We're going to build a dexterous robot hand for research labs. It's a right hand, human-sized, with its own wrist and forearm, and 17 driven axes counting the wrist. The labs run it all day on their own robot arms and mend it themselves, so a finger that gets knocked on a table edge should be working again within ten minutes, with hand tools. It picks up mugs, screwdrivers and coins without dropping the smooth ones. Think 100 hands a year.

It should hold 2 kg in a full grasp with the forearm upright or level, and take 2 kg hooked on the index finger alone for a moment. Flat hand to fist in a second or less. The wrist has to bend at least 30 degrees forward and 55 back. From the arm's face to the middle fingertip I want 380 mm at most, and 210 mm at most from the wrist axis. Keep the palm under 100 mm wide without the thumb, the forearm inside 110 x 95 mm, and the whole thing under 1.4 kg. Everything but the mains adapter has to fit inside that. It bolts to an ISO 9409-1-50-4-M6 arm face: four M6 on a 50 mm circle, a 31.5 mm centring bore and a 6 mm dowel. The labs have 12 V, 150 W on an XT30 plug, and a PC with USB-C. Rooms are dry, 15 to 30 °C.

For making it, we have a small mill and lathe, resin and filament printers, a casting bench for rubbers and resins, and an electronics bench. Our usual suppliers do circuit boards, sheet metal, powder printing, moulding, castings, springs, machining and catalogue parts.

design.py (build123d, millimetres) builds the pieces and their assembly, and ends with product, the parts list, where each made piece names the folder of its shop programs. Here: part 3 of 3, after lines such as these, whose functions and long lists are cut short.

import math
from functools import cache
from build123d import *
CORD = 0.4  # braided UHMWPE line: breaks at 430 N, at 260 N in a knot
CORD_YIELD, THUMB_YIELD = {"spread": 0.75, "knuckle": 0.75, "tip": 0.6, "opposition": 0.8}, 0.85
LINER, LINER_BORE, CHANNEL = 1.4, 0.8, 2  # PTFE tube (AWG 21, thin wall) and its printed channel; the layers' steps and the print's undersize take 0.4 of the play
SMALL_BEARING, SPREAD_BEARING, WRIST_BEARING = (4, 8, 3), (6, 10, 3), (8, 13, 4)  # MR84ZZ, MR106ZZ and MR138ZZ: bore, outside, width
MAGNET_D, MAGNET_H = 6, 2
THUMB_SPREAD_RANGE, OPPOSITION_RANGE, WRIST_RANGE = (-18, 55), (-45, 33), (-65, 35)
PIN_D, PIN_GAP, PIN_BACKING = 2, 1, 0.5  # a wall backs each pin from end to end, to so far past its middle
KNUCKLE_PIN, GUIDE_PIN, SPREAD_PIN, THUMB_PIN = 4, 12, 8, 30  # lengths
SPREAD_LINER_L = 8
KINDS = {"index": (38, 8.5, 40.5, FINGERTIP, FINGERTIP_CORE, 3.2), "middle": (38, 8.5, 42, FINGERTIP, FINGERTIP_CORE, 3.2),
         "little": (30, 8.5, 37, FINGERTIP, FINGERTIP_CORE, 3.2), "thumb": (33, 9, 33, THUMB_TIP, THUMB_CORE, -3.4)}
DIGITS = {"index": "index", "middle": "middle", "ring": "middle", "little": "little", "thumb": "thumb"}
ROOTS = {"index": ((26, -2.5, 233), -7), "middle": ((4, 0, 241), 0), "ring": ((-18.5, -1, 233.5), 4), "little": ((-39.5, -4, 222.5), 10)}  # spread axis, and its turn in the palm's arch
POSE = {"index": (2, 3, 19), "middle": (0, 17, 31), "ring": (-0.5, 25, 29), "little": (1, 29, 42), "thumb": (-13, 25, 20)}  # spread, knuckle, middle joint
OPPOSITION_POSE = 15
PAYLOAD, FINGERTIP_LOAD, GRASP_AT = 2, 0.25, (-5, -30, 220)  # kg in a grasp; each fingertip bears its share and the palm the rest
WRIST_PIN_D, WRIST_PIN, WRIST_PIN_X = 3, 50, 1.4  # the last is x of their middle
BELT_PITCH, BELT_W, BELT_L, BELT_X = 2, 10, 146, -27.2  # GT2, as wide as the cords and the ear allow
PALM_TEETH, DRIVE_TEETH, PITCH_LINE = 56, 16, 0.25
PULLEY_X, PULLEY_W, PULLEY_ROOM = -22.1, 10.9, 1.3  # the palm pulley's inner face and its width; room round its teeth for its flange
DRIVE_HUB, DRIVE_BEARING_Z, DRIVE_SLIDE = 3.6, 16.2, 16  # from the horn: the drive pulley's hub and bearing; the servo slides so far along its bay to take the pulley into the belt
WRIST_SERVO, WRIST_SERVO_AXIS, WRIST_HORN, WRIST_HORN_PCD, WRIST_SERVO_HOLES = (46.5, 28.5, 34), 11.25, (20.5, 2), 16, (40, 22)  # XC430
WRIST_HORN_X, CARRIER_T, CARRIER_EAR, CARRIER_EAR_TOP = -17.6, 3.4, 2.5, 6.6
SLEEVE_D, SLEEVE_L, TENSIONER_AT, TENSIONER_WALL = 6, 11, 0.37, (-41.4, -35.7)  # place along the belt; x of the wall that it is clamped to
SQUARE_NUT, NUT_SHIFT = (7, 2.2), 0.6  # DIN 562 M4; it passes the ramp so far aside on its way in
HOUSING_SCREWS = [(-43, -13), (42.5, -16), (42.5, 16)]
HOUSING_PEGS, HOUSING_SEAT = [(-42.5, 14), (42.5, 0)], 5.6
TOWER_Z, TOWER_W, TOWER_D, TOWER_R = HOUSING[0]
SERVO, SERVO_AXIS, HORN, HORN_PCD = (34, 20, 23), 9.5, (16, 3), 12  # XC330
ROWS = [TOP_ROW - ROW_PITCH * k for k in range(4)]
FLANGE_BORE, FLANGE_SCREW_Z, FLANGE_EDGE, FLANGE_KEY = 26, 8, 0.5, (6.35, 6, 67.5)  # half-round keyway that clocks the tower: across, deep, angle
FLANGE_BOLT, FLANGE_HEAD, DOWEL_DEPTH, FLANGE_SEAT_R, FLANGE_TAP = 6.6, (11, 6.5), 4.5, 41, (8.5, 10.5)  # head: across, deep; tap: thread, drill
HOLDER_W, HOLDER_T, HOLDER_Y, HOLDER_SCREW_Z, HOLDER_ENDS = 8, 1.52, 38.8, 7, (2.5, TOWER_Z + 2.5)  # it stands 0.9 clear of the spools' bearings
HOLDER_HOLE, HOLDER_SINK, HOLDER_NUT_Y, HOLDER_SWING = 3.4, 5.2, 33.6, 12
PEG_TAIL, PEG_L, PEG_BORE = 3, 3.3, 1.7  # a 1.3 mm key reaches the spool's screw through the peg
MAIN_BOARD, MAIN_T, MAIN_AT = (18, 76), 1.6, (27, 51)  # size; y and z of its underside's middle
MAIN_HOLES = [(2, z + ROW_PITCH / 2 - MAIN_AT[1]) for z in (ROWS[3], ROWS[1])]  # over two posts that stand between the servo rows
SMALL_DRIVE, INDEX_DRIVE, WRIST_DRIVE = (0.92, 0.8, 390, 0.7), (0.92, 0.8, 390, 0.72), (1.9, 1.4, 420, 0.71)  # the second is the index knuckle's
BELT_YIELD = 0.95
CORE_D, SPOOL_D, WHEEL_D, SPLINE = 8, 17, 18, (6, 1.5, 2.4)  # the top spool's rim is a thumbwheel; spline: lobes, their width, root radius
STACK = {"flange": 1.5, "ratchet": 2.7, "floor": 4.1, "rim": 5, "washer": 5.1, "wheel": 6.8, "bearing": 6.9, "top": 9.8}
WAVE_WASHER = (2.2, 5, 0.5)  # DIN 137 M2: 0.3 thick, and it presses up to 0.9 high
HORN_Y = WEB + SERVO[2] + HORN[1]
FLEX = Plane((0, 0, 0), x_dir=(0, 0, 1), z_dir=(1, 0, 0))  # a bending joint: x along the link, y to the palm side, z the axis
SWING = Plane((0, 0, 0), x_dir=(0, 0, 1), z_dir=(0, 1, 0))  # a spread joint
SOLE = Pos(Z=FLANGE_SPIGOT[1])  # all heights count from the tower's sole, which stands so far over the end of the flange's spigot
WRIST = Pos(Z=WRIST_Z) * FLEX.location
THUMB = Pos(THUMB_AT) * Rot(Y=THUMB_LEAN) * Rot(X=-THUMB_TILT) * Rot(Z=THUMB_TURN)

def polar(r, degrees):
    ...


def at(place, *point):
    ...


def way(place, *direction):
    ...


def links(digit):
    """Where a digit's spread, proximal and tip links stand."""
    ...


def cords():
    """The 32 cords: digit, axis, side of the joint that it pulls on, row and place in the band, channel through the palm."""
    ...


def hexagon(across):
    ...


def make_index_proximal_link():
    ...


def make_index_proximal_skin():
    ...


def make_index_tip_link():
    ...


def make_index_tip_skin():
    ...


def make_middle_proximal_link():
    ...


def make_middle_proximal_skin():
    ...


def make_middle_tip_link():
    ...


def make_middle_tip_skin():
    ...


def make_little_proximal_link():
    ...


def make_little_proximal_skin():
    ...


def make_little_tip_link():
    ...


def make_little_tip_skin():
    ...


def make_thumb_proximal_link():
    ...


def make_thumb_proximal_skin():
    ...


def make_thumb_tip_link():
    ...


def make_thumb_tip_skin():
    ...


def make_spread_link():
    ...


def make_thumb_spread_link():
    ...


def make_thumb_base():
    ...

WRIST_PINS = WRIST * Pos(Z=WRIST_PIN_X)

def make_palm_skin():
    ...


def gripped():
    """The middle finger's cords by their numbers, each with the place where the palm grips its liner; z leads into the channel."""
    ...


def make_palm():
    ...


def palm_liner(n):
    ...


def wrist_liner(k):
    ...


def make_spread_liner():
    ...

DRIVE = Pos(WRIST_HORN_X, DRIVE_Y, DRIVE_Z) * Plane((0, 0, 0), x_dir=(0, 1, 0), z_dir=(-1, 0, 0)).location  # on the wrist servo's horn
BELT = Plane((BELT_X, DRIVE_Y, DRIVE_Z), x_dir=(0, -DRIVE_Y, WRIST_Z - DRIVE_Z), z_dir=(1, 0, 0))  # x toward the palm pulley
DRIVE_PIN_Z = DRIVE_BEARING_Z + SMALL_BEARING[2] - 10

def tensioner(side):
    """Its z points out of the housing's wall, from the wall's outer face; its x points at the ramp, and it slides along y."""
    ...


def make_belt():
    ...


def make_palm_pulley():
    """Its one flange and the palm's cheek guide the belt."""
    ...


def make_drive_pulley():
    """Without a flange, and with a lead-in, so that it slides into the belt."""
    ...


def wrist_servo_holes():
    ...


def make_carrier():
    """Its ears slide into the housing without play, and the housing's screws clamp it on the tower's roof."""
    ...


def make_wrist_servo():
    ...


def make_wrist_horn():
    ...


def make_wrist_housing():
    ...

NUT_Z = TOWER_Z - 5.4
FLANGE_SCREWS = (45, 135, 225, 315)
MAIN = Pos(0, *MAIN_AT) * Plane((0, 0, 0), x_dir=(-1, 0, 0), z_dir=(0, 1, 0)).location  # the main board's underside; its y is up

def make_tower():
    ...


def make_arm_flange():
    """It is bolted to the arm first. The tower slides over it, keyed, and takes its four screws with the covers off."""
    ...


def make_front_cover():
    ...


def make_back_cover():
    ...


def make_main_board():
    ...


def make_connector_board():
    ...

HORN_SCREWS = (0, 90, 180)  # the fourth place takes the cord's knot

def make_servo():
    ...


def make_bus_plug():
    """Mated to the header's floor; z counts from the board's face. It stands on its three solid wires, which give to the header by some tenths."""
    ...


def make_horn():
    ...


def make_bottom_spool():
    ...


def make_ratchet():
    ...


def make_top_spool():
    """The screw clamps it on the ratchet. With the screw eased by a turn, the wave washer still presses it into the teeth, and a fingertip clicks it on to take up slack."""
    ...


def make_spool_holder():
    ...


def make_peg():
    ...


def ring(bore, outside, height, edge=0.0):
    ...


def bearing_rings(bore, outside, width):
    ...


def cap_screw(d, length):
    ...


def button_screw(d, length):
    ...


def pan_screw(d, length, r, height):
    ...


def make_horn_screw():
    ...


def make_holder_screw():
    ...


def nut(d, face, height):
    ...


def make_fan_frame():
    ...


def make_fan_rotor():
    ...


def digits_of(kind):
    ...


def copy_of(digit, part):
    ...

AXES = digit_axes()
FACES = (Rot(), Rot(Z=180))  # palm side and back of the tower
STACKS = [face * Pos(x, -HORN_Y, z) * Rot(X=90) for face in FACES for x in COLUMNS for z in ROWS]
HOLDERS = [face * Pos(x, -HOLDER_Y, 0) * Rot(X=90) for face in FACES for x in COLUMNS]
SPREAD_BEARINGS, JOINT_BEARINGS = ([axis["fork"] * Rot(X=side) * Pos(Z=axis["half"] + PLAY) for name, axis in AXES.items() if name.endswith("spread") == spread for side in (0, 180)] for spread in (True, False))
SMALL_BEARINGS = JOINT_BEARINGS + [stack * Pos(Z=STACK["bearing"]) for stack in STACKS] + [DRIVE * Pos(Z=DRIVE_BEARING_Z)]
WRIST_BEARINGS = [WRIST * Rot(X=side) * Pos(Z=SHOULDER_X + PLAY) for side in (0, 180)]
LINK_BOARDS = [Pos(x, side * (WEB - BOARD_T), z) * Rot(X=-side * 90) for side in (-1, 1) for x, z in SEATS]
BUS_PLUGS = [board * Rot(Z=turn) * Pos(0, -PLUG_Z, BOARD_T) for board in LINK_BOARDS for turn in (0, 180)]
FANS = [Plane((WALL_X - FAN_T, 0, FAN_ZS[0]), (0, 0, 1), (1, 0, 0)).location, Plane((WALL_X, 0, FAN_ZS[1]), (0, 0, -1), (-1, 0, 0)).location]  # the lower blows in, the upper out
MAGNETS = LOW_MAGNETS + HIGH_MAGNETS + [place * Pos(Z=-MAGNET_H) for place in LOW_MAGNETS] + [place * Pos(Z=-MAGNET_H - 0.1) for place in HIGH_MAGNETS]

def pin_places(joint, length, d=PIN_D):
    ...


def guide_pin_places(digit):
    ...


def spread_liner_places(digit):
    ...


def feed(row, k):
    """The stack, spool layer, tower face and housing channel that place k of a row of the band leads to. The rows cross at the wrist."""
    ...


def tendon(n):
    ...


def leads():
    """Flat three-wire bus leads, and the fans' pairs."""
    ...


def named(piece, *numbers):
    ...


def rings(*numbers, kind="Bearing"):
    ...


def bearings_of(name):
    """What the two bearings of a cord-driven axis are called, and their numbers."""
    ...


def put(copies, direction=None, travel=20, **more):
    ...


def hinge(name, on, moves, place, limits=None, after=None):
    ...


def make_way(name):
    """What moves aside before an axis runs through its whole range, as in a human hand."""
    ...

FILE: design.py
def piece_list():
    printed = ["Tower", "Wrist housing", "Front cover", "Back cover", "Palm", "Thumb base", "Spread link", "Thumb spread link", "Palm pulley", "Drive pulley", "Carrier", "Bottom spool", "Ratchet", "Top spool"]
    printed += [f"{kind.capitalize()} {part} link" for kind in KINDS for part in ("proximal", "tip")]
    skins = ["Palm skin", *[f"{kind.capitalize()} {part} skin" for kind in KINDS for part in ("proximal", "tip")]]
    made = {**{name: ("PLA", "#26282b plastic") for name in printed}, **{name: ("silicone", "#e4e3dc rubber") for name in skins},
            "Arm flange": ("aluminium 6061-T6", "aluminium"), "Spool holder": ("stainless steel 304", "stainless steel"), "Peg": ("stainless steel 303", "stainless steel"),
            "Main board": ("FR4", "green"), "Connector board": ("FR4", "green")}
    pieces = {name: {"folder": name.lower().replace(" ", "_"), "material": material, "finish": finish} for name, (material, finish) in made.items()}

    def tapped(d, pitch, places, top, depth):
        return [{"male": False, "d": d, "pitch": pitch, "from": [x, y, top], "to": [x, y, top - depth]} for x, y in places]

    def unit(name, finish, grams, material, **more):
        return {"bought": name, "finish": finish, "grams": grams, "material": material, **more}

    small, large = "smart servo XC330-T288, 12 V, 0.92 N m, 0.8 A, gearbox 288:1, encoder and driver", "smart servo XC430-T240, 12 V, 1.9 N m, 1.4 A, gearbox 245:1, encoder and driver"
    fan = "axial fan 40 x 40 x 10, 12 V, 11 m3/h"
    pieces.update({
        "Servo": unit(small, "#3a3c40 plastic", 21.5, "plastic"), "Servo horn": unit(small, "black plastic", 1.5, "plastic", threads=tapped(2, 0.4, [polar(HORN_PCD / 2, 90 * k) for k in range(4)], 0, 2.9)),
        "Wrist servo": unit(large, "#3a3c40 plastic", 60, "plastic", threads=tapped(2, 0.4, wrist_servo_holes(), -WRIST_HORN[1], 6)),
        "Wrist servo horn": unit(large, "aluminium", 5, "aluminium", threads=tapped(2, 0.4, [polar(WRIST_HORN_PCD / 2, 90 * k) for k in range(4)], 0, 3)),
        "Bus plug": unit("JST EHR-3 plug, 3 A, with three SEH-001T-P0.6 contacts crimped on solid 22 AWG wire", "white plastic", 0.25, "PA66"),
        "Fan frame": unit(fan, "black plastic", 9.9, "pbt, glass-filled"), "Fan rotor": unit(fan, "dark grey plastic", 6.8, "pbt, glass-filled"),
        "Belt": unit(f"timing belt GT2, {BELT_PITCH} mm pitch, {BELT_W} wide, endless, {BELT_L} long", "black rubber", 1.8, "rubber"),
        "Thumb pin": unit(f"hardened dowel pin {PIN_D} m6 x {THUMB_PIN}, steel, ISO 8734", "steel", 0.74, "hardened steel"),
        "Wrist pin": unit(f"hardened dowel pin {WRIST_PIN_D} m6 x {WRIST_PIN}, steel, ISO 8734", "steel", 2.8, "hardened steel"),
        "Tensioner sleeve": unit(f"PTFE tube 4 x {SLEEVE_D}, {SLEEVE_L} long", "white plastic", 0.38, "PTFE"), "Spread liner": unit(f"PTFE tube {LINER_BORE} x {LINER}, {SPREAD_LINER_L} long", "white plastic", 0.02, "PTFE"),
        "Square nut": unit("square thin nut DIN 562 M4", "zinc steel", 0.65, "steel", threads=tapped(4, 0.7, [(0, 0)], 2.2, 2.2)),
        "Holder screw": unit("countersunk screw ISO 7046 M3x14", "stainless steel", 0.75, "stainless steel", threads=[{"male": True, "d": 3, "pitch": 0.5, "from": [0, 0, -1.65], "to": [0, 0, -14]}]),
        "Spool screw": unit("button head socket screw M2x6", "stainless steel", 0.18, "stainless steel", threads=[{"male": True, "d": 2, "pitch": 0.4, "from": [0, 0, 0], "to": [0, 0, -6]}]),
        "Horn screw": unit("countersunk screw ISO 7046 M2x4", "stainless steel", 0.13, "stainless steel", threads=[{"male": True, "d": 2, "pitch": 0.4, "from": [0, 0, -1.1], "to": [0, 0, -4]}])})
    for name, size, grams in (("Bearing", "MR84ZZ, 4 x 8 x 3", (0.2, 0.4)), ("Spread bearing", "MR106ZZ, 6 x 10 x 3", (0.3, 0.5)), ("Wrist bearing", "MR138ZZ, 8 x 13 x 4", (0.6, 1.2))):
        pieces.update({f"{name} {part} ring": unit(f"ball bearing {size}", "steel", mass, "bearing steel") for part, mass in zip(("inner", "outer"), grams)})
    for name in [f"Palm liner {n + 1}" for n in range(32)] + [f"Wrist liner {n + 1}" for n in range(16)]:
        pieces[name] = unit(f"PTFE tube {LINER_BORE} x {LINER}, cut to length", "white plastic", 0.13, "PTFE", flexible=True)
    standard = {"Knuckle pin": f"ISO2338 2x{KNUCKLE_PIN}", "Spread pin": f"ISO2338 2x{SPREAD_PIN}", "Guide pin": f"ISO2338 2x{GUIDE_PIN}", "Pulley pin": "ISO2338 4x10",
                "Spool nut": "ISO4032 M2", "Spool washer": "DIN137 M2", "Pulley screw": "ISO4762 M2x4", "Carrier screw": "ISO4762 M2x8", "Tensioner screw": "ISO7380 M4x20", "Tensioner washer": "ISO7089 M4",
                "Housing screw": "ISO4762 M4x12", "Housing nut": "ISO4032 M4", "Flange screw": "ISO4762 M4x16", "Holder nut": "ISO4032 M3", "Board screw": "TAPPING 2x8", "Magnet": "MAGNET 6x2"}
    return {**pieces, **{name: {"bought": size} for name, size in standard.items()}}


def bearing_steps(name):
    (kind, pair), fork = bearings_of(name), AXES[name]["fork"]
    return [put(rings(n, kind=kind), way(fork, 0, 0, side), 6) for n, side in zip(pair, (1, -1))]


def snap_in(name):
    return put(f"@{name}", way(AXES[name]["fork"], 1, 0, 0), 24)


def hand_steps():
    steps = []
    for n, digit in enumerate(DIGITS):
        spread, proximal, tip = links(digit)
        pair = (2 * n + 1, 2 * n + 2)
        steps += [{"group": f"{digit} tip", "steps": [put(copy_of(digit, "tip link")), put(copy_of(digit, "tip skin"), way(tip, 0, 0, 1), 45), *bearing_steps(f"{digit} tip")]},
                  {"group": f"{digit} knuckle", "steps": [put(copy_of(digit, "proximal link")), put(named("Knuckle pin", *pair), way(proximal, 0, 0, -1), 12), put(named("Guide pin", *pair), way(proximal, 1, 0, 0), 16),
                                                          snap_in(f"{digit} tip"), put(copy_of(digit, "proximal skin"), way(proximal, 0, 0, -1), 45), *bearing_steps(f"{digit} knuckle")]},
                  {"group": f"{digit} spread", "steps": [put(copy_of(digit, "spread link")), *[put(f"Spread liner-{k}", way(place, 0, 0, -1), 26) for k, place in zip(pair, spread_liner_places(digit))],
                                                         snap_in(f"{digit} knuckle"), put(named("Spread pin", *pair), way(spread, 0, 0, -1), 12), *bearing_steps(f"{digit} spread")]}]
    steps.append({"group": "thumb opposition", "steps": [put("Thumb base-1"), snap_in("thumb spread"), put(named("Thumb pin", 1, 2), way(THUMB, -1, 0, 0), 12), *bearing_steps("thumb opposition")]})
    steps.append({"group": "hand", "steps": [
        put("Palm-1"), put([f"Palm liner {n + 1}-1" for n in range(32)], in_place="threaded"), put("Palm skin-1", (0, -1, 0), 25), *[snap_in(f"{digit} spread") for digit in reversed(ROOTS)], snap_in("thumb opposition"),
        put(named("Wrist pin", 1, 2), (0, 0, -1), 14), put("Palm pulley-1", (-1, 0, 0), 18),
        *[put([f"Wrist bearing inner ring-{n}", f"Wrist bearing outer ring-{n}"], (side, 0, 0), 6) for n, side in ((1, 1), (2, -1))]]})
    steps += [{"group": "pulley pin", "steps": [put("Pulley pin-1"), put(rings(len(SMALL_BEARINGS)), (-1, 0, 0))]},  # the pin stands on the anvil; the inner ring is pressed on flush with its end
              {"group": "drive pulley", "steps": [put("Drive pulley-1"), put("@pulley pin", (-1, 0, 0))]}]  # the hub lies on the anvil, and the ram bears on the pin alone
    steps.append({"group": "wrist drive", "steps": [
        put(["Wrist servo-1", "Wrist servo horn-1"]), put("Carrier-1", (-1, 0, 0)), put(named("Carrier screw", 1, 2, 3, 4), (-1, 0, 0)), put("@drive pulley", (-1, 0, 0)),
        put(named("Pulley screw", 1, 2, 3, 4), (-1, 0, 0))]})
    off_ramps, up = [way(tensioner(side), -1, 0, 0) for side in (-1, 1)], [0, 0, 32]  # nuts and sleeves go down the belt's room before the hand goes in
    steps.append({"group": "wrist", "steps": [
        put("Wrist housing-1"), put([f"Wrist liner {k + 1}-{n}" for k in range(16) for n in (1, 2)], in_place="threaded"), put(named("Magnet", 5, 6, 7, 8), (0, 0, -1), 5),
        *[put(f"Square nut-{n + 1}", path=[list(off * NUT_SHIFT), [3.4, 0, 0], list(off * 7), up]) for n, off in enumerate(off_ramps)],
        put(named("Tensioner washer", 1, 2), (-1, 0, 0)), *[put(f"Tensioner sleeve-{n + 1}", path=[list(off * 7), up]) for n, off in enumerate(off_ramps)],
        put(named("Tensioner screw", 1, 2), (-1, 0, 0), 30), put("@hand", (0, 0, 1), 25), put("@wrist drive", path=[[DRIVE_SLIDE, 0, 0], [0, 0, -32]]),
        put("Belt-1", in_place="wound")]})  # the endless belt is hung on the palm pulley before the hand goes in; its slack loop lies open in the round end of its room while the drive pulley slides in
    return steps


def tower_steps():
    steps = [put("Tower-1"), put(named("Holder nut", 1, 2, 3, 4), (0, 0, 1), 12)]
    steps += [put(f"Housing nut-{n + 1}", (0, math.copysign(1, y), 0), 18) for n, (_, y) in enumerate(HOUSING_SCREWS)]
    steps += [put([f"Fan frame-{n}", f"Fan rotor-{n}"], path=[[-5, 0, 0], [0, -65, 0]]) for n in (1, 2)]
    for n in range(1, 17):
        out = way(STACKS[n - 1], 0, 0, 1)
        steps += [{"group": f"bottom spool {n}", "steps": [put(f"Bottom spool-{n}"), put(f"Spool nut-{n}", -out, 5)]},
                  {"group": f"servo {n}", "steps": [put([f"Servo-{n}", f"Servo horn-{n}"]), put(f"@bottom spool {n}", out, 5), put(named("Horn screw", 3 * n - 2, 3 * n - 1, 3 * n), out, 8),
                                                    put(f"Ratchet-{n}", out, 5)]}]
    halves = [(face, side, range(8 * face + 1, 8 * face + 9)) for face, side in enumerate((-1, 1))]
    for face, side, stacks in halves:
        steps.append(put(named("Magnet", 2 * face + 1, 2 * face + 2), (0, side, 0), 5))
        for n in range(6 * face + 1, 6 * face + 7):  # the plugs are soldered in a jig that holds two headers
            steps += [{"group": f"board {n}", "steps": [put(f"Connector board-{n}"), put(named("Bus plug", 2 * n - 1, 2 * n), (0, side, 0), 5)]}, put(f"@board {n}", (0, side, 0), 30)]
        steps += [put(f"@servo {n}", (0, side, 0), 40) for n in stacks]
    steps += [put("Main board-1", (0, 1, 0)), put(named("Board screw", 1, 2), (0, 1, 0))]  # before the cords, which pass over it
    steps += [put("@wrist", (0, 0, 1), 10), *[put(f"Housing screw-{n + 1}", path=[[0, 0, 38], [math.copysign(40, x), 0, 0]]) for n, (x, _) in enumerate(HOUSING_SCREWS)]]
    for face, side, stacks in halves:
        out, pair = (0, side, 0), (2 * face + 1, 2 * face + 2)
        steps += [put(named("Top spool", *stacks), out, 12), put(named("Spool washer", *stacks), out, 8), put(named("Spool screw", *stacks), out, 14), *[put(rings(len(JOINT_BEARINGS) + n), out, 8) for n in stacks]]
        swing = {"at": list(at(SOLE, 0, side * (HOLDER_Y - PEG_L + HORN_Y + STACK["bearing"] + SMALL_BEARING[2]) / 2, TOWER_Z)), "axis": [side, 0, 0], "angle": HOLDER_SWING}  # its top goes into the slot first
        for n in pair:
            steps += [{"group": f"holder {n}", "steps": [put(f"Spool holder-{n}"), put(named("Peg", *range(4 * n - 3, 4 * n + 1)), (0, -side, 0), 5)]},
                      put(f"@holder {n}", turn=swing, path=[[0, side * 0.7, -3.5], [0, side * 15, 0]])]
        steps.append(put(named("Holder screw", *pair), out))
    steps += [put("Arm flange-1", (0, 0, -1), 14), *[put(f"Flange screw-{n + 1}", (*polar(1, angle), 0)) for n, angle in enumerate(FLANGE_SCREWS)]]
    for (face, side, _), name in zip(halves, ("Front cover", "Back cover")):
        steps += [{"group": name, "steps": [put(f"{name}-1"), put(named("Magnet", 9 + 2 * face, 10 + 2 * face), (0, -side, 0), 5), put(named("Magnet", 13 + 2 * face, 14 + 2 * face), (0, 0, 1), 5)]}, put(f"@{name}", (0, side, 0), 25)]
    return steps


def driven(joint, by, servo, ratio, share):
    """Peak is what the servo gives at its set current, through the belt or the cords."""
    stall, amps, speed, limit = servo
    return {"joint": joint, "by": by, "rated": round(stall / 5 * ratio * share, 2), "peak": round(stall * limit / amps * ratio * share, 2), "speed": round(speed / ratio)}


def mechanism():
    """Bodies, joins, joints, stops, couples and drives."""
    last = len(SMALL_BEARINGS)
    bodies = {"tower": [], "palm": ["Palm-1", "Palm skin-1", "Palm pulley-1", *named("Wrist pin", 1, 2), *named("Wrist bearing inner ring", 1, 2), *[f"Palm liner {n + 1}-1" for n in range(32)]],
              "thumb base": ["Thumb base-1", *named("Thumb pin", 1, 2)], "wrist pulley": ["Wrist servo horn-1", "Drive pulley-1", "Pulley pin-1", f"Bearing inner ring-{last}", *named("Pulley screw", 1, 2, 3, 4)]}
    joins = [["Palm skin-1", "Palm-1", "snap"], ["Palm pulley-1", "Palm-1", "press"], ["Pulley pin-1", "Drive pulley-1", "press"], [f"Bearing inner ring-{last}", "Pulley pin-1", "press"]]
    for n in (1, 2):
        joins += [[f"Wrist pin-{n}", "Palm-1", "snap"], [f"Thumb pin-{n}", "Thumb base-1", "snap"], [f"Wrist bearing inner ring-{n}", "Palm-1", "press"], [f"Wrist bearing outer ring-{n}", "Wrist housing-1", "snap"], [f"Fan frame-{n}", "Tower-1", "snap"]]
        bodies[f"fan {n}"] = [f"Fan rotor-{n}"]
    for n, digit in enumerate(DIGITS):
        pair, (spread, proximal, tip) = (2 * n + 1, 2 * n + 2), (copy_of(digit, f"{part} link") for part in ("spread", "proximal", "tip"))
        bodies[f"{digit} spread link"] = [spread, *named("Spread pin", *pair), *named("Spread liner", *pair)]
        bodies[f"{digit} proximal link"] = [proximal, copy_of(digit, "proximal skin"), *named("Knuckle pin", *pair), *named("Guide pin", *pair)]
        bodies[f"{digit} tip link"] = [tip, copy_of(digit, "tip skin")]
        joins += [[copy_of(digit, "proximal skin"), proximal, "press"], [copy_of(digit, "tip skin"), tip, "press"]]
        joins += [join for k in pair for join in ([f"Spread pin-{k}", spread, "snap"], [f"Knuckle pin-{k}", proximal, "snap"], [f"Spread liner-{k}", spread, "press"])]
    belt = PALM_TEETH / DRIVE_TEETH
    joints = [hinge("wrist", "tower", "palm", WRIST, WRIST_RANGE), hinge("wrist pulley", "tower", "wrist pulley", DRIVE * Rot(X=180)), *[hinge(f"fan {n + 1}", "tower", f"fan {n + 1}", place) for n, place in enumerate(FANS)]]
    couples = [{"follows": "wrist pulley", "drive": "wrist", "between": ["Drive pulley-1", "Palm pulley-1"], "belt": "Belt-1"}]
    drives = [driven("wrist", ["Wrist servo-1", "Wrist servo horn-1"], WRIST_DRIVE, belt, BELT_YIELD)]
    stops = [{"joint": "wrist", "at": limit, "between": ["Palm-1", "Wrist housing-1"]} for limit in WRIST_RANGE]
    for name in sorted(AXES, key=lambda name: name != "thumb opposition"):
        axis, (balls, pair) = AXES[name], bearings_of(name)
        (parent, child), (fork, link) = axis["bodies"], axis["copies"]
        bodies[parent] += named(f"{balls} outer ring", *pair)
        bodies[child] += named(f"{balls} inner ring", *pair)
        joins += [join for k in pair for join in ([f"{balls} outer ring-{k}", fork, "snap"], [f"{balls} inner ring-{k}", link, "press"])]
        stack, layer = next(feed(row, k)[:2] for digit, kind, side, row, k, _ in cords() if f"{digit} {kind}" == name and side == (1 if kind == "spread" else -1))
        n, spool, ratio = stack + 1, f"{name} spool", axis["wrap"] / ((CORE_D + CORD) / 2)
        bearing = len(JOINT_BEARINGS) + n
        # In work the stack is clamped and turns as one. The horn's screws have thread locker
        bodies[spool] = [f"{piece}-{n}" for piece in ("Servo horn", "Bottom spool", "Spool nut", "Ratchet", "Top spool", "Spool washer", "Spool screw")] + named("Horn screw", 3 * n - 2, 3 * n - 1, 3 * n) + [f"Bearing outer ring-{bearing}"]
        joins += [[f"Servo-{n}", "Tower-1", "snap"], [f"Bearing outer ring-{bearing}", f"Top spool-{n}", "press"], [f"Peg-{n}", f"Spool holder-{stack // 4 + 1}", "press"]]
        joints += [hinge(name, parent, child, axis["fork"], [limit - axis["pose"] for limit in axis["limits"]], make_way(name)), hinge(spool, "tower", spool, STACKS[stack])]
        couples.append({"follows": spool, "drive": name, "ratio": round(-ratio if layer else ratio, 2), "cable": True})
        digit, kind = name.split()
        drives.append(driven(name, [f"Servo-{n}", f"Servo horn-{n}"], INDEX_DRIVE if name == "index knuckle" else SMALL_DRIVE, ratio, CORD_YIELD[kind] * (THUMB_YIELD if digit == "thumb" else 1)))
        if digit in ROOTS and kind == "spread":
            stops += [{"joint": name, "at": limit - axis["pose"], "between": [link, fork]} for limit in axis["limits"]]
    joins += [[f"Palm liner {n + 1}-1", "Palm-1", "press"] for n in gripped()]
    joins += [[f"Connector board-{n + 1}", "Tower-1", "press"] for n in range(len(LINK_BOARDS))]
    joins += [[f"Bus plug-{n + 1}", f"Connector board-{n // 2 + 1}", "solder"] for n in range(len(BUS_PLUGS))]
    joins += [[f"Magnet-{n + 1}", host, "glue"] for n, host in enumerate(["Tower-1"] * 4 + ["Wrist housing-1"] * 4 + (["Front cover-1"] * 2 + ["Back cover-1"] * 2) * 2)]
    joins += [[f"Magnet-{n}", f"Magnet-{n + 8}", "magnet"] for n in range(1, 9)]
    return {"bodies": bodies, "joins": joins, "joints": joints, "stops": stops, "couples": couples, "drives": drives}


GRIPS = [(1.2, -25, (20, 3, -14, -30), (-10,) * 4, (-5,) * 4, (-45, 0, -10, -5)),  # open
         (1.5, 30, (9, 0, -7, -14), (75, 80, 80, 80), (80, 85, 85, 85), (-10, 25, 20, 50)),  # fist
         (1.3, -45, (8, 0, -7, -14), (35,) * 4, (40,) * 4, (25, 20, 0, 10)),  # round a ball
         (1.2, 0, (7, 0, -7, -14), (59, 25, 20, 15), (38, 25, 25, 25), (15, 30, 16, 27)),  # pinch
         (1, 0, *zip(*[POSE[digit] for digit in ROOTS]), (OPPOSITION_POSE, *POSE["thumb"]))]


def show():
    steps = []
    for n, (seconds, wrist, *fingers, thumb) in enumerate(GRIPS):
        angles = {f"{digit} {axis}": angle for axis, row in zip(("spread", "knuckle", "tip"), fingers) for digit, angle in zip(ROOTS, row)}
        angles.update({f"thumb {axis}": angle for axis, angle in zip(("opposition", "spread", "knuckle", "tip"), thumb)})
        moves = {name: angle - AXES[name]["pose"] for name, angle in angles.items()}
        steps.append({"move": {"wrist": wrist, **moves, "fan 1": 360 * (n + 1), "fan 2": 360 * (n + 1)}, "seconds": seconds})
    return steps


if __name__ == "__main__":
    spread_piece, spread_tube, peg, holder = make_spread_link(), make_spread_liner(), make_peg(), make_spool_holder()
    middle = [make_middle_proximal_link(), make_middle_proximal_skin(), make_middle_tip_link(), make_middle_tip_skin()]
    servo, servo_horn, bottom_spool, ratchet, top_spool = make_servo(), make_horn(), make_bottom_spool(), make_ratchet(), make_top_spool()
    (inner, outer), (spread_inner, spread_outer), (wrist_inner, wrist_outer) = bearing_rings(*SMALL_BEARING), bearing_rings(*SPREAD_BEARING), bearing_rings(*WRIST_BEARING)
    fan_frame, fan_rotor, link_board, horn_screw = make_fan_frame(), make_fan_rotor(), make_connector_board(), make_horn_screw()
    tensioners, wall = [tensioner(side) for side in (-1, 1)], TENSIONER_WALL[1] - TENSIONER_WALL[0]

    def copies(piece, places):
        return [SOLE * place * piece for place in places]

    assembly = Compound(children=[
        SOLE * make_tower(),  # Tower-1
        SOLE * make_arm_flange(),  # Arm flange-1
        SOLE * Rot(Z=180) * make_front_cover(),  # Front cover-1
        SOLE * make_back_cover(),  # Back cover-1
        SOLE * make_wrist_housing(),  # Wrist housing-1
        SOLE * make_palm(),  # Palm-1
        SOLE * make_palm_skin(),  # Palm skin-1
        SOLE * THUMB * make_thumb_base(),  # Thumb base-1
        *[SOLE * links(digit)[0] * spread_piece for digit in ROOTS],  # Spread link
        SOLE * links("thumb")[0] * make_thumb_spread_link(),  # Thumb spread link-1
        SOLE * links("index")[1] * make_index_proximal_link(),  # Index proximal link-1
        SOLE * links("index")[1] * make_index_proximal_skin(),  # Index proximal skin-1
        SOLE * links("index")[2] * make_index_tip_link(),  # Index tip link-1
        SOLE * links("index")[2] * make_index_tip_skin(),  # Index tip skin-1
        *[SOLE * links(digit)[1] * middle[0] for digit in digits_of("middle")],  # Middle proximal link
        *[SOLE * links(digit)[1] * middle[1] for digit in digits_of("middle")],  # Middle proximal skin
        *[SOLE * links(digit)[2] * middle[2] for digit in digits_of("middle")],  # Middle tip link
        *[SOLE * links(digit)[2] * middle[3] for digit in digits_of("middle")],  # Middle tip skin
        SOLE * links("little")[1] * make_little_proximal_link(),  # Little proximal link-1
        SOLE * links("little")[1] * make_little_proximal_skin(),  # Little proximal skin-1
        SOLE * links("little")[2] * make_little_tip_link(),  # Little tip link-1
        SOLE * links("little")[2] * make_little_tip_skin(),  # Little tip skin-1
        SOLE * links("thumb")[1] * make_thumb_proximal_link(),  # Thumb proximal link-1
        SOLE * links("thumb")[1] * make_thumb_proximal_skin(),  # Thumb proximal skin-1
        SOLE * links("thumb")[2] * make_thumb_tip_link(),  # Thumb tip link-1
        SOLE * links("thumb")[2] * make_thumb_tip_skin(),  # Thumb tip skin-1
        *copies(ring(0, PIN_D, KNUCKLE_PIN, 0.2), [place for digit in DIGITS for place in pin_places(links(digit)[1] * FLEX.location, KNUCKLE_PIN)]),  # Knuckle pin
        *copies(ring(0, PIN_D, SPREAD_PIN, 0.2), [place for digit in DIGITS for place in pin_places(links(digit)[0] * SWING.location, SPREAD_PIN)]),  # Spread pin
        *copies(ring(0, PIN_D, THUMB_PIN, 0.2), pin_places(THUMB, THUMB_PIN)),  # Thumb pin
        *copies(ring(0, PIN_D, GUIDE_PIN, 0.2), [place for digit in DIGITS for place in guide_pin_places(digit)]),  # Guide pin
        *copies(ring(0, WRIST_PIN_D, WRIST_PIN, 0.3), pin_places(WRIST_PINS, WRIST_PIN, WRIST_PIN_D)),  # Wrist pin
        *copies(inner, SMALL_BEARINGS),  # Bearing inner ring
        *copies(outer, SMALL_BEARINGS),  # Bearing outer ring
        *copies(spread_inner, SPREAD_BEARINGS),  # Spread bearing inner ring
        *copies(spread_outer, SPREAD_BEARINGS),  # Spread bearing outer ring
        *copies(wrist_inner, WRIST_BEARINGS),  # Wrist bearing inner ring
        *copies(wrist_outer, WRIST_BEARINGS),  # Wrist bearing outer ring
        SOLE * Pos(X=PULLEY_X - PULLEY_W) * WRIST * make_palm_pulley(),  # Palm pulley-1
        SOLE * BELT.location * make_belt(),  # Belt-1
        SOLE * DRIVE * make_wrist_servo(),  # Wrist servo-1
        SOLE * DRIVE * make_wrist_horn(),  # Wrist servo horn-1
        SOLE * DRIVE * make_drive_pulley(),  # Drive pulley-1
        SOLE * DRIVE * Pos(Z=DRIVE_PIN_Z) * ring(0, SMALL_BEARING[0], 10, 0.4),  # Pulley pin-1
        *copies(cap_screw(2, 4), [DRIVE * Pos(*polar(WRIST_HORN_PCD / 2, 90 * k), DRIVE_HUB - 2) for k in range(4)]),  # Pulley screw
        SOLE * DRIVE * Pos(Z=-WRIST_HORN[1]) * make_carrier(),  # Carrier-1
        *copies(cap_screw(2, 8), [DRIVE * Pos(x, y, CARRIER_T - WRIST_HORN[1]) for x, y in wrist_servo_holes()]),  # Carrier screw
        *copies(ring(4.3, 9, 0.8), tensioners),  # Tensioner washer
        *copies(button_screw(4, 20), [place * Pos(Z=0.8) for place in tensioners]),  # Tensioner screw
        *copies(nut(4, Rectangle(SQUARE_NUT[0], SQUARE_NUT[0]).face(), SQUARE_NUT[1]), [place * Pos(Z=-wall - SQUARE_NUT[1]) for place in tensioners]),  # Square nut
        *copies(ring(4, SLEEVE_D, SLEEVE_L), [place * Pos(Z=-wall - 2.6 - SLEEVE_L) for place in tensioners]),  # Tensioner sleeve
        *copies(cap_screw(4, 12), [Pos(x, y, TOWER_Z + HOUSING_SEAT) for x, y in HOUSING_SCREWS]),  # Housing screw
        *copies(nut(4, hexagon(7), 3.2), [Pos(x, y, NUT_Z + 0.1) * Rot(Z=30) for x, y in HOUSING_SCREWS]),  # Housing nut
        *copies(cap_screw(4, 16), [Rot(Z=angle) * Pos(FLANGE_SEAT_R, 0, FLANGE_SCREW_Z) * Rot(Y=90) for angle in FLANGE_SCREWS]),  # Flange screw
        *copies(servo, [stack * Rot(Z=180 * (n // 8)) for n, stack in enumerate(STACKS)]),  # Servo
        *copies(servo_horn, STACKS),  # Servo horn
        *copies(bottom_spool, STACKS),  # Bottom spool
        *copies(ratchet, STACKS),  # Ratchet
        *copies(top_spool, STACKS),  # Top spool
        *copies(horn_screw, [stack * Pos(*polar(HORN_PCD / 2, angle), STACK["flange"]) for stack in STACKS for angle in HORN_SCREWS]),  # Horn screw
        *copies(nut(2, hexagon(4), 1.6), [stack * Pos(Z=0.1) for stack in STACKS]),  # Spool nut
        *copies(ring(*WAVE_WASHER), [stack * Pos(Z=STACK["washer"]) for stack in STACKS]),  # Spool washer
        *copies(button_screw(2, 6), [stack * Pos(Z=STACK["washer"] + WAVE_WASHER[2]) for stack in STACKS]),  # Spool screw
        *copies(holder, HOLDERS),  # Spool holder
        *copies(peg, [place * Pos(Y=z) for place in HOLDERS for z in ROWS]),  # Peg
        *copies(make_holder_screw(), [place * Pos(0, HOLDER_SCREW_Z, HOLDER_T + 0.55) for place in HOLDERS]),  # Holder screw
        *copies(nut(3, hexagon(5.5), 2.4), [place * Pos(0, HOLDER_SCREW_Z, HOLDER_NUT_Y - HOLDER_Y - 2.4) * Rot(Z=30) for place in HOLDERS]),  # Holder nut
        *copies(link_board, LINK_BOARDS),  # Connector board
        *copies(make_bus_plug(), BUS_PLUGS),  # Bus plug
        SOLE * MAIN * make_main_board(),  # Main board-1
        *copies(pan_screw(2, 8, 1.9, 1.65), [MAIN * Pos(x, y, MAIN_T) for x, y in MAIN_HOLES]),  # Board screw
        *copies(fan_frame, FANS),  # Fan frame
        *copies(fan_rotor, FANS),  # Fan rotor
        *copies(ring(0, MAGNET_D, MAGNET_H, 0.15), MAGNETS),  # Magnet
        *copies(spread_tube, [place for digit in DIGITS for place in spread_liner_places(digit)]),  # Spread liner
        SOLE * palm_liner(0),  # Palm liner 1-1
        SOLE * palm_liner(1),  # Palm liner 2-1
        SOLE * palm_liner(2),  # Palm liner 3-1
        SOLE * palm_liner(3),  # Palm liner 4-1
        SOLE * palm_liner(4),  # Palm liner 5-1
        SOLE * palm_liner(5),  # Palm liner 6-1
        SOLE * palm_liner(6),  # Palm liner 7-1
        SOLE * palm_liner(7),  # Palm liner 8-1
        SOLE * palm_liner(8),  # Palm liner 9-1
        SOLE * palm_liner(9),  # Palm liner 10-1
        SOLE * palm_liner(10),  # Palm liner 11-1
        SOLE * palm_liner(11),  # Palm liner 12-1
        SOLE * palm_liner(12),  # Palm liner 13-1
        SOLE * palm_liner(13),  # Palm liner 14-1
        SOLE * palm_liner(14),  # Palm liner 15-1
        SOLE * palm_liner(15),  # Palm liner 16-1
        SOLE * palm_liner(16),  # Palm liner 17-1
        SOLE * palm_liner(17),  # Palm liner 18-1
        SOLE * palm_liner(18),  # Palm liner 19-1
        SOLE * palm_liner(19),  # Palm liner 20-1
        SOLE * palm_liner(20),  # Palm liner 21-1
        SOLE * palm_liner(21),  # Palm liner 22-1
        SOLE * palm_liner(22),  # Palm liner 23-1
        SOLE * palm_liner(23),  # Palm liner 24-1
        SOLE * palm_liner(24),  # Palm liner 25-1
        SOLE * palm_liner(25),  # Palm liner 26-1
        SOLE * palm_liner(26),  # Palm liner 27-1
        SOLE * palm_liner(27),  # Palm liner 28-1
        SOLE * palm_liner(28),  # Palm liner 29-1
        SOLE * palm_liner(29),  # Palm liner 30-1
        SOLE * palm_liner(30),  # Palm liner 31-1
        SOLE * palm_liner(31),  # Palm liner 32-1
        *copies(wrist_liner(0), FACES),  # Wrist liner 1
        *copies(wrist_liner(1), FACES),  # Wrist liner 2
        *copies(wrist_liner(2), FACES),  # Wrist liner 3
        *copies(wrist_liner(3), FACES),  # Wrist liner 4
        *copies(wrist_liner(4), FACES),  # Wrist liner 5
        *copies(wrist_liner(5), FACES),  # Wrist liner 6
        *copies(wrist_liner(6), FACES),  # Wrist liner 7
        *copies(wrist_liner(7), FACES),  # Wrist liner 8
        *copies(wrist_liner(8), FACES),  # Wrist liner 9
        *copies(wrist_liner(9), FACES),  # Wrist liner 10
        *copies(wrist_liner(10), FACES),  # Wrist liner 11
        *copies(wrist_liner(11), FACES),  # Wrist liner 12
        *copies(wrist_liner(12), FACES),  # Wrist liner 13
        *copies(wrist_liner(13), FACES),  # Wrist liner 14
        *copies(wrist_liner(14), FACES),  # Wrist liner 15
        *copies(wrist_liner(15), FACES),  # Wrist liner 16
    ])

    product = {
        "name": "Tendon-driven dexterous robot hand, 17 axes",
        "yearly": 100,
        "pieces": piece_list(),
        **mechanism(),
        # Supply: one rail, 12 V and 12.5 A from an outside adapter, through the XT30 inlet on the main board. Pulling it stops all drives; there is no stop button and no brake.
        # Each branch has its own fuse there: 3 A for each of the four servo columns, 2 A for the wrist, 0.5 A for the fans and the regulator.
        # The regulator makes 5 V and 20 mA for the USB serial bridge and its half-duplex buffer. Both fans (12 V, 0.08 A) share one socket.
        # A TVS array at the USB-C socket clamps both data lines to ground, ahead of the bridge.
        # Each servo holds its motor, driver and encoder. The small ones are set to 0.7 A (192 N in a cord), the index knuckle's to 0.72 A (197 N) and the wrist's to 0.71 A (189 N in the belt): 2.8 A in a column, 12.1 A in all.
        # Four three-wire leads (22 AWG, thin wall, JST EH, 3 A) run from the main board to the top servo of each column, and a fifth to the wrist servo.
        # The connector boards pass 12 V, ground and data on down the column by two JST EH plugs each. A servo's bay guides it onto them, 3.5 deep on the pins, and its snap hook keeps it there.
        # The controller reads the cords' pull from the currents, counts no axis under the 26 N that a click of its ratchet may leave in its two cords, and eases a grasp at 550 N in all.
        # The wrist bearings carry that beside the belt's pull. The rated grasp takes 320 N, and 480 N with its six idle axes.
        # All servos are set to stop at 50 C, before their PLA bays soften. The hand finds its zero against the printed stops, at low current.
        # Each lead ends in keyed JST plugs, and has a loop of 40 mm so that it is plugged in before its servo goes in; they are drawn taut and without plugs
        # Each cord has three to five turns on its spool, and a knot at each end; it is drawn as far as its first quarter turn
        "cables": [tendon(n) for n in range(32)] + leads(),
        "order": hand_steps() + tower_steps(),  # the cords are threaded before each joint snaps in, and wound before the top spools go on
        "tools": [{"on": "Palm-1", "at": list(at(SOLE, GRASP_AT)), "payload_kg": PAYLOAD - FINGERTIP_LOAD * len(DIGITS)}]
        + [{"on": copy_of(digit, "tip link"), "at": list(at(SOLE * links(digit)[2], 0, -5, KINDS[DIGITS[digit]][2])), "payload_kg": FINGERTIP_LOAD} for digit in DIGITS],
        "show": show(),
        "mounted": ["Arm flange-1"],
        "stands": False,
        "spec": {"grams": 1200, "volts": 12, "watts": 150, "mates": [["Arm flange-1", "PCD 50"]],
                 "loads": [{"on": "Index tip link-1", "newtons": 20, "way": list(way(links("index")[2], 0, 1, 0)), "at": list(at(SOLE * links("index")[2], 0, -6, 15))}]},  # 2 kg hooked on the index alone
    }
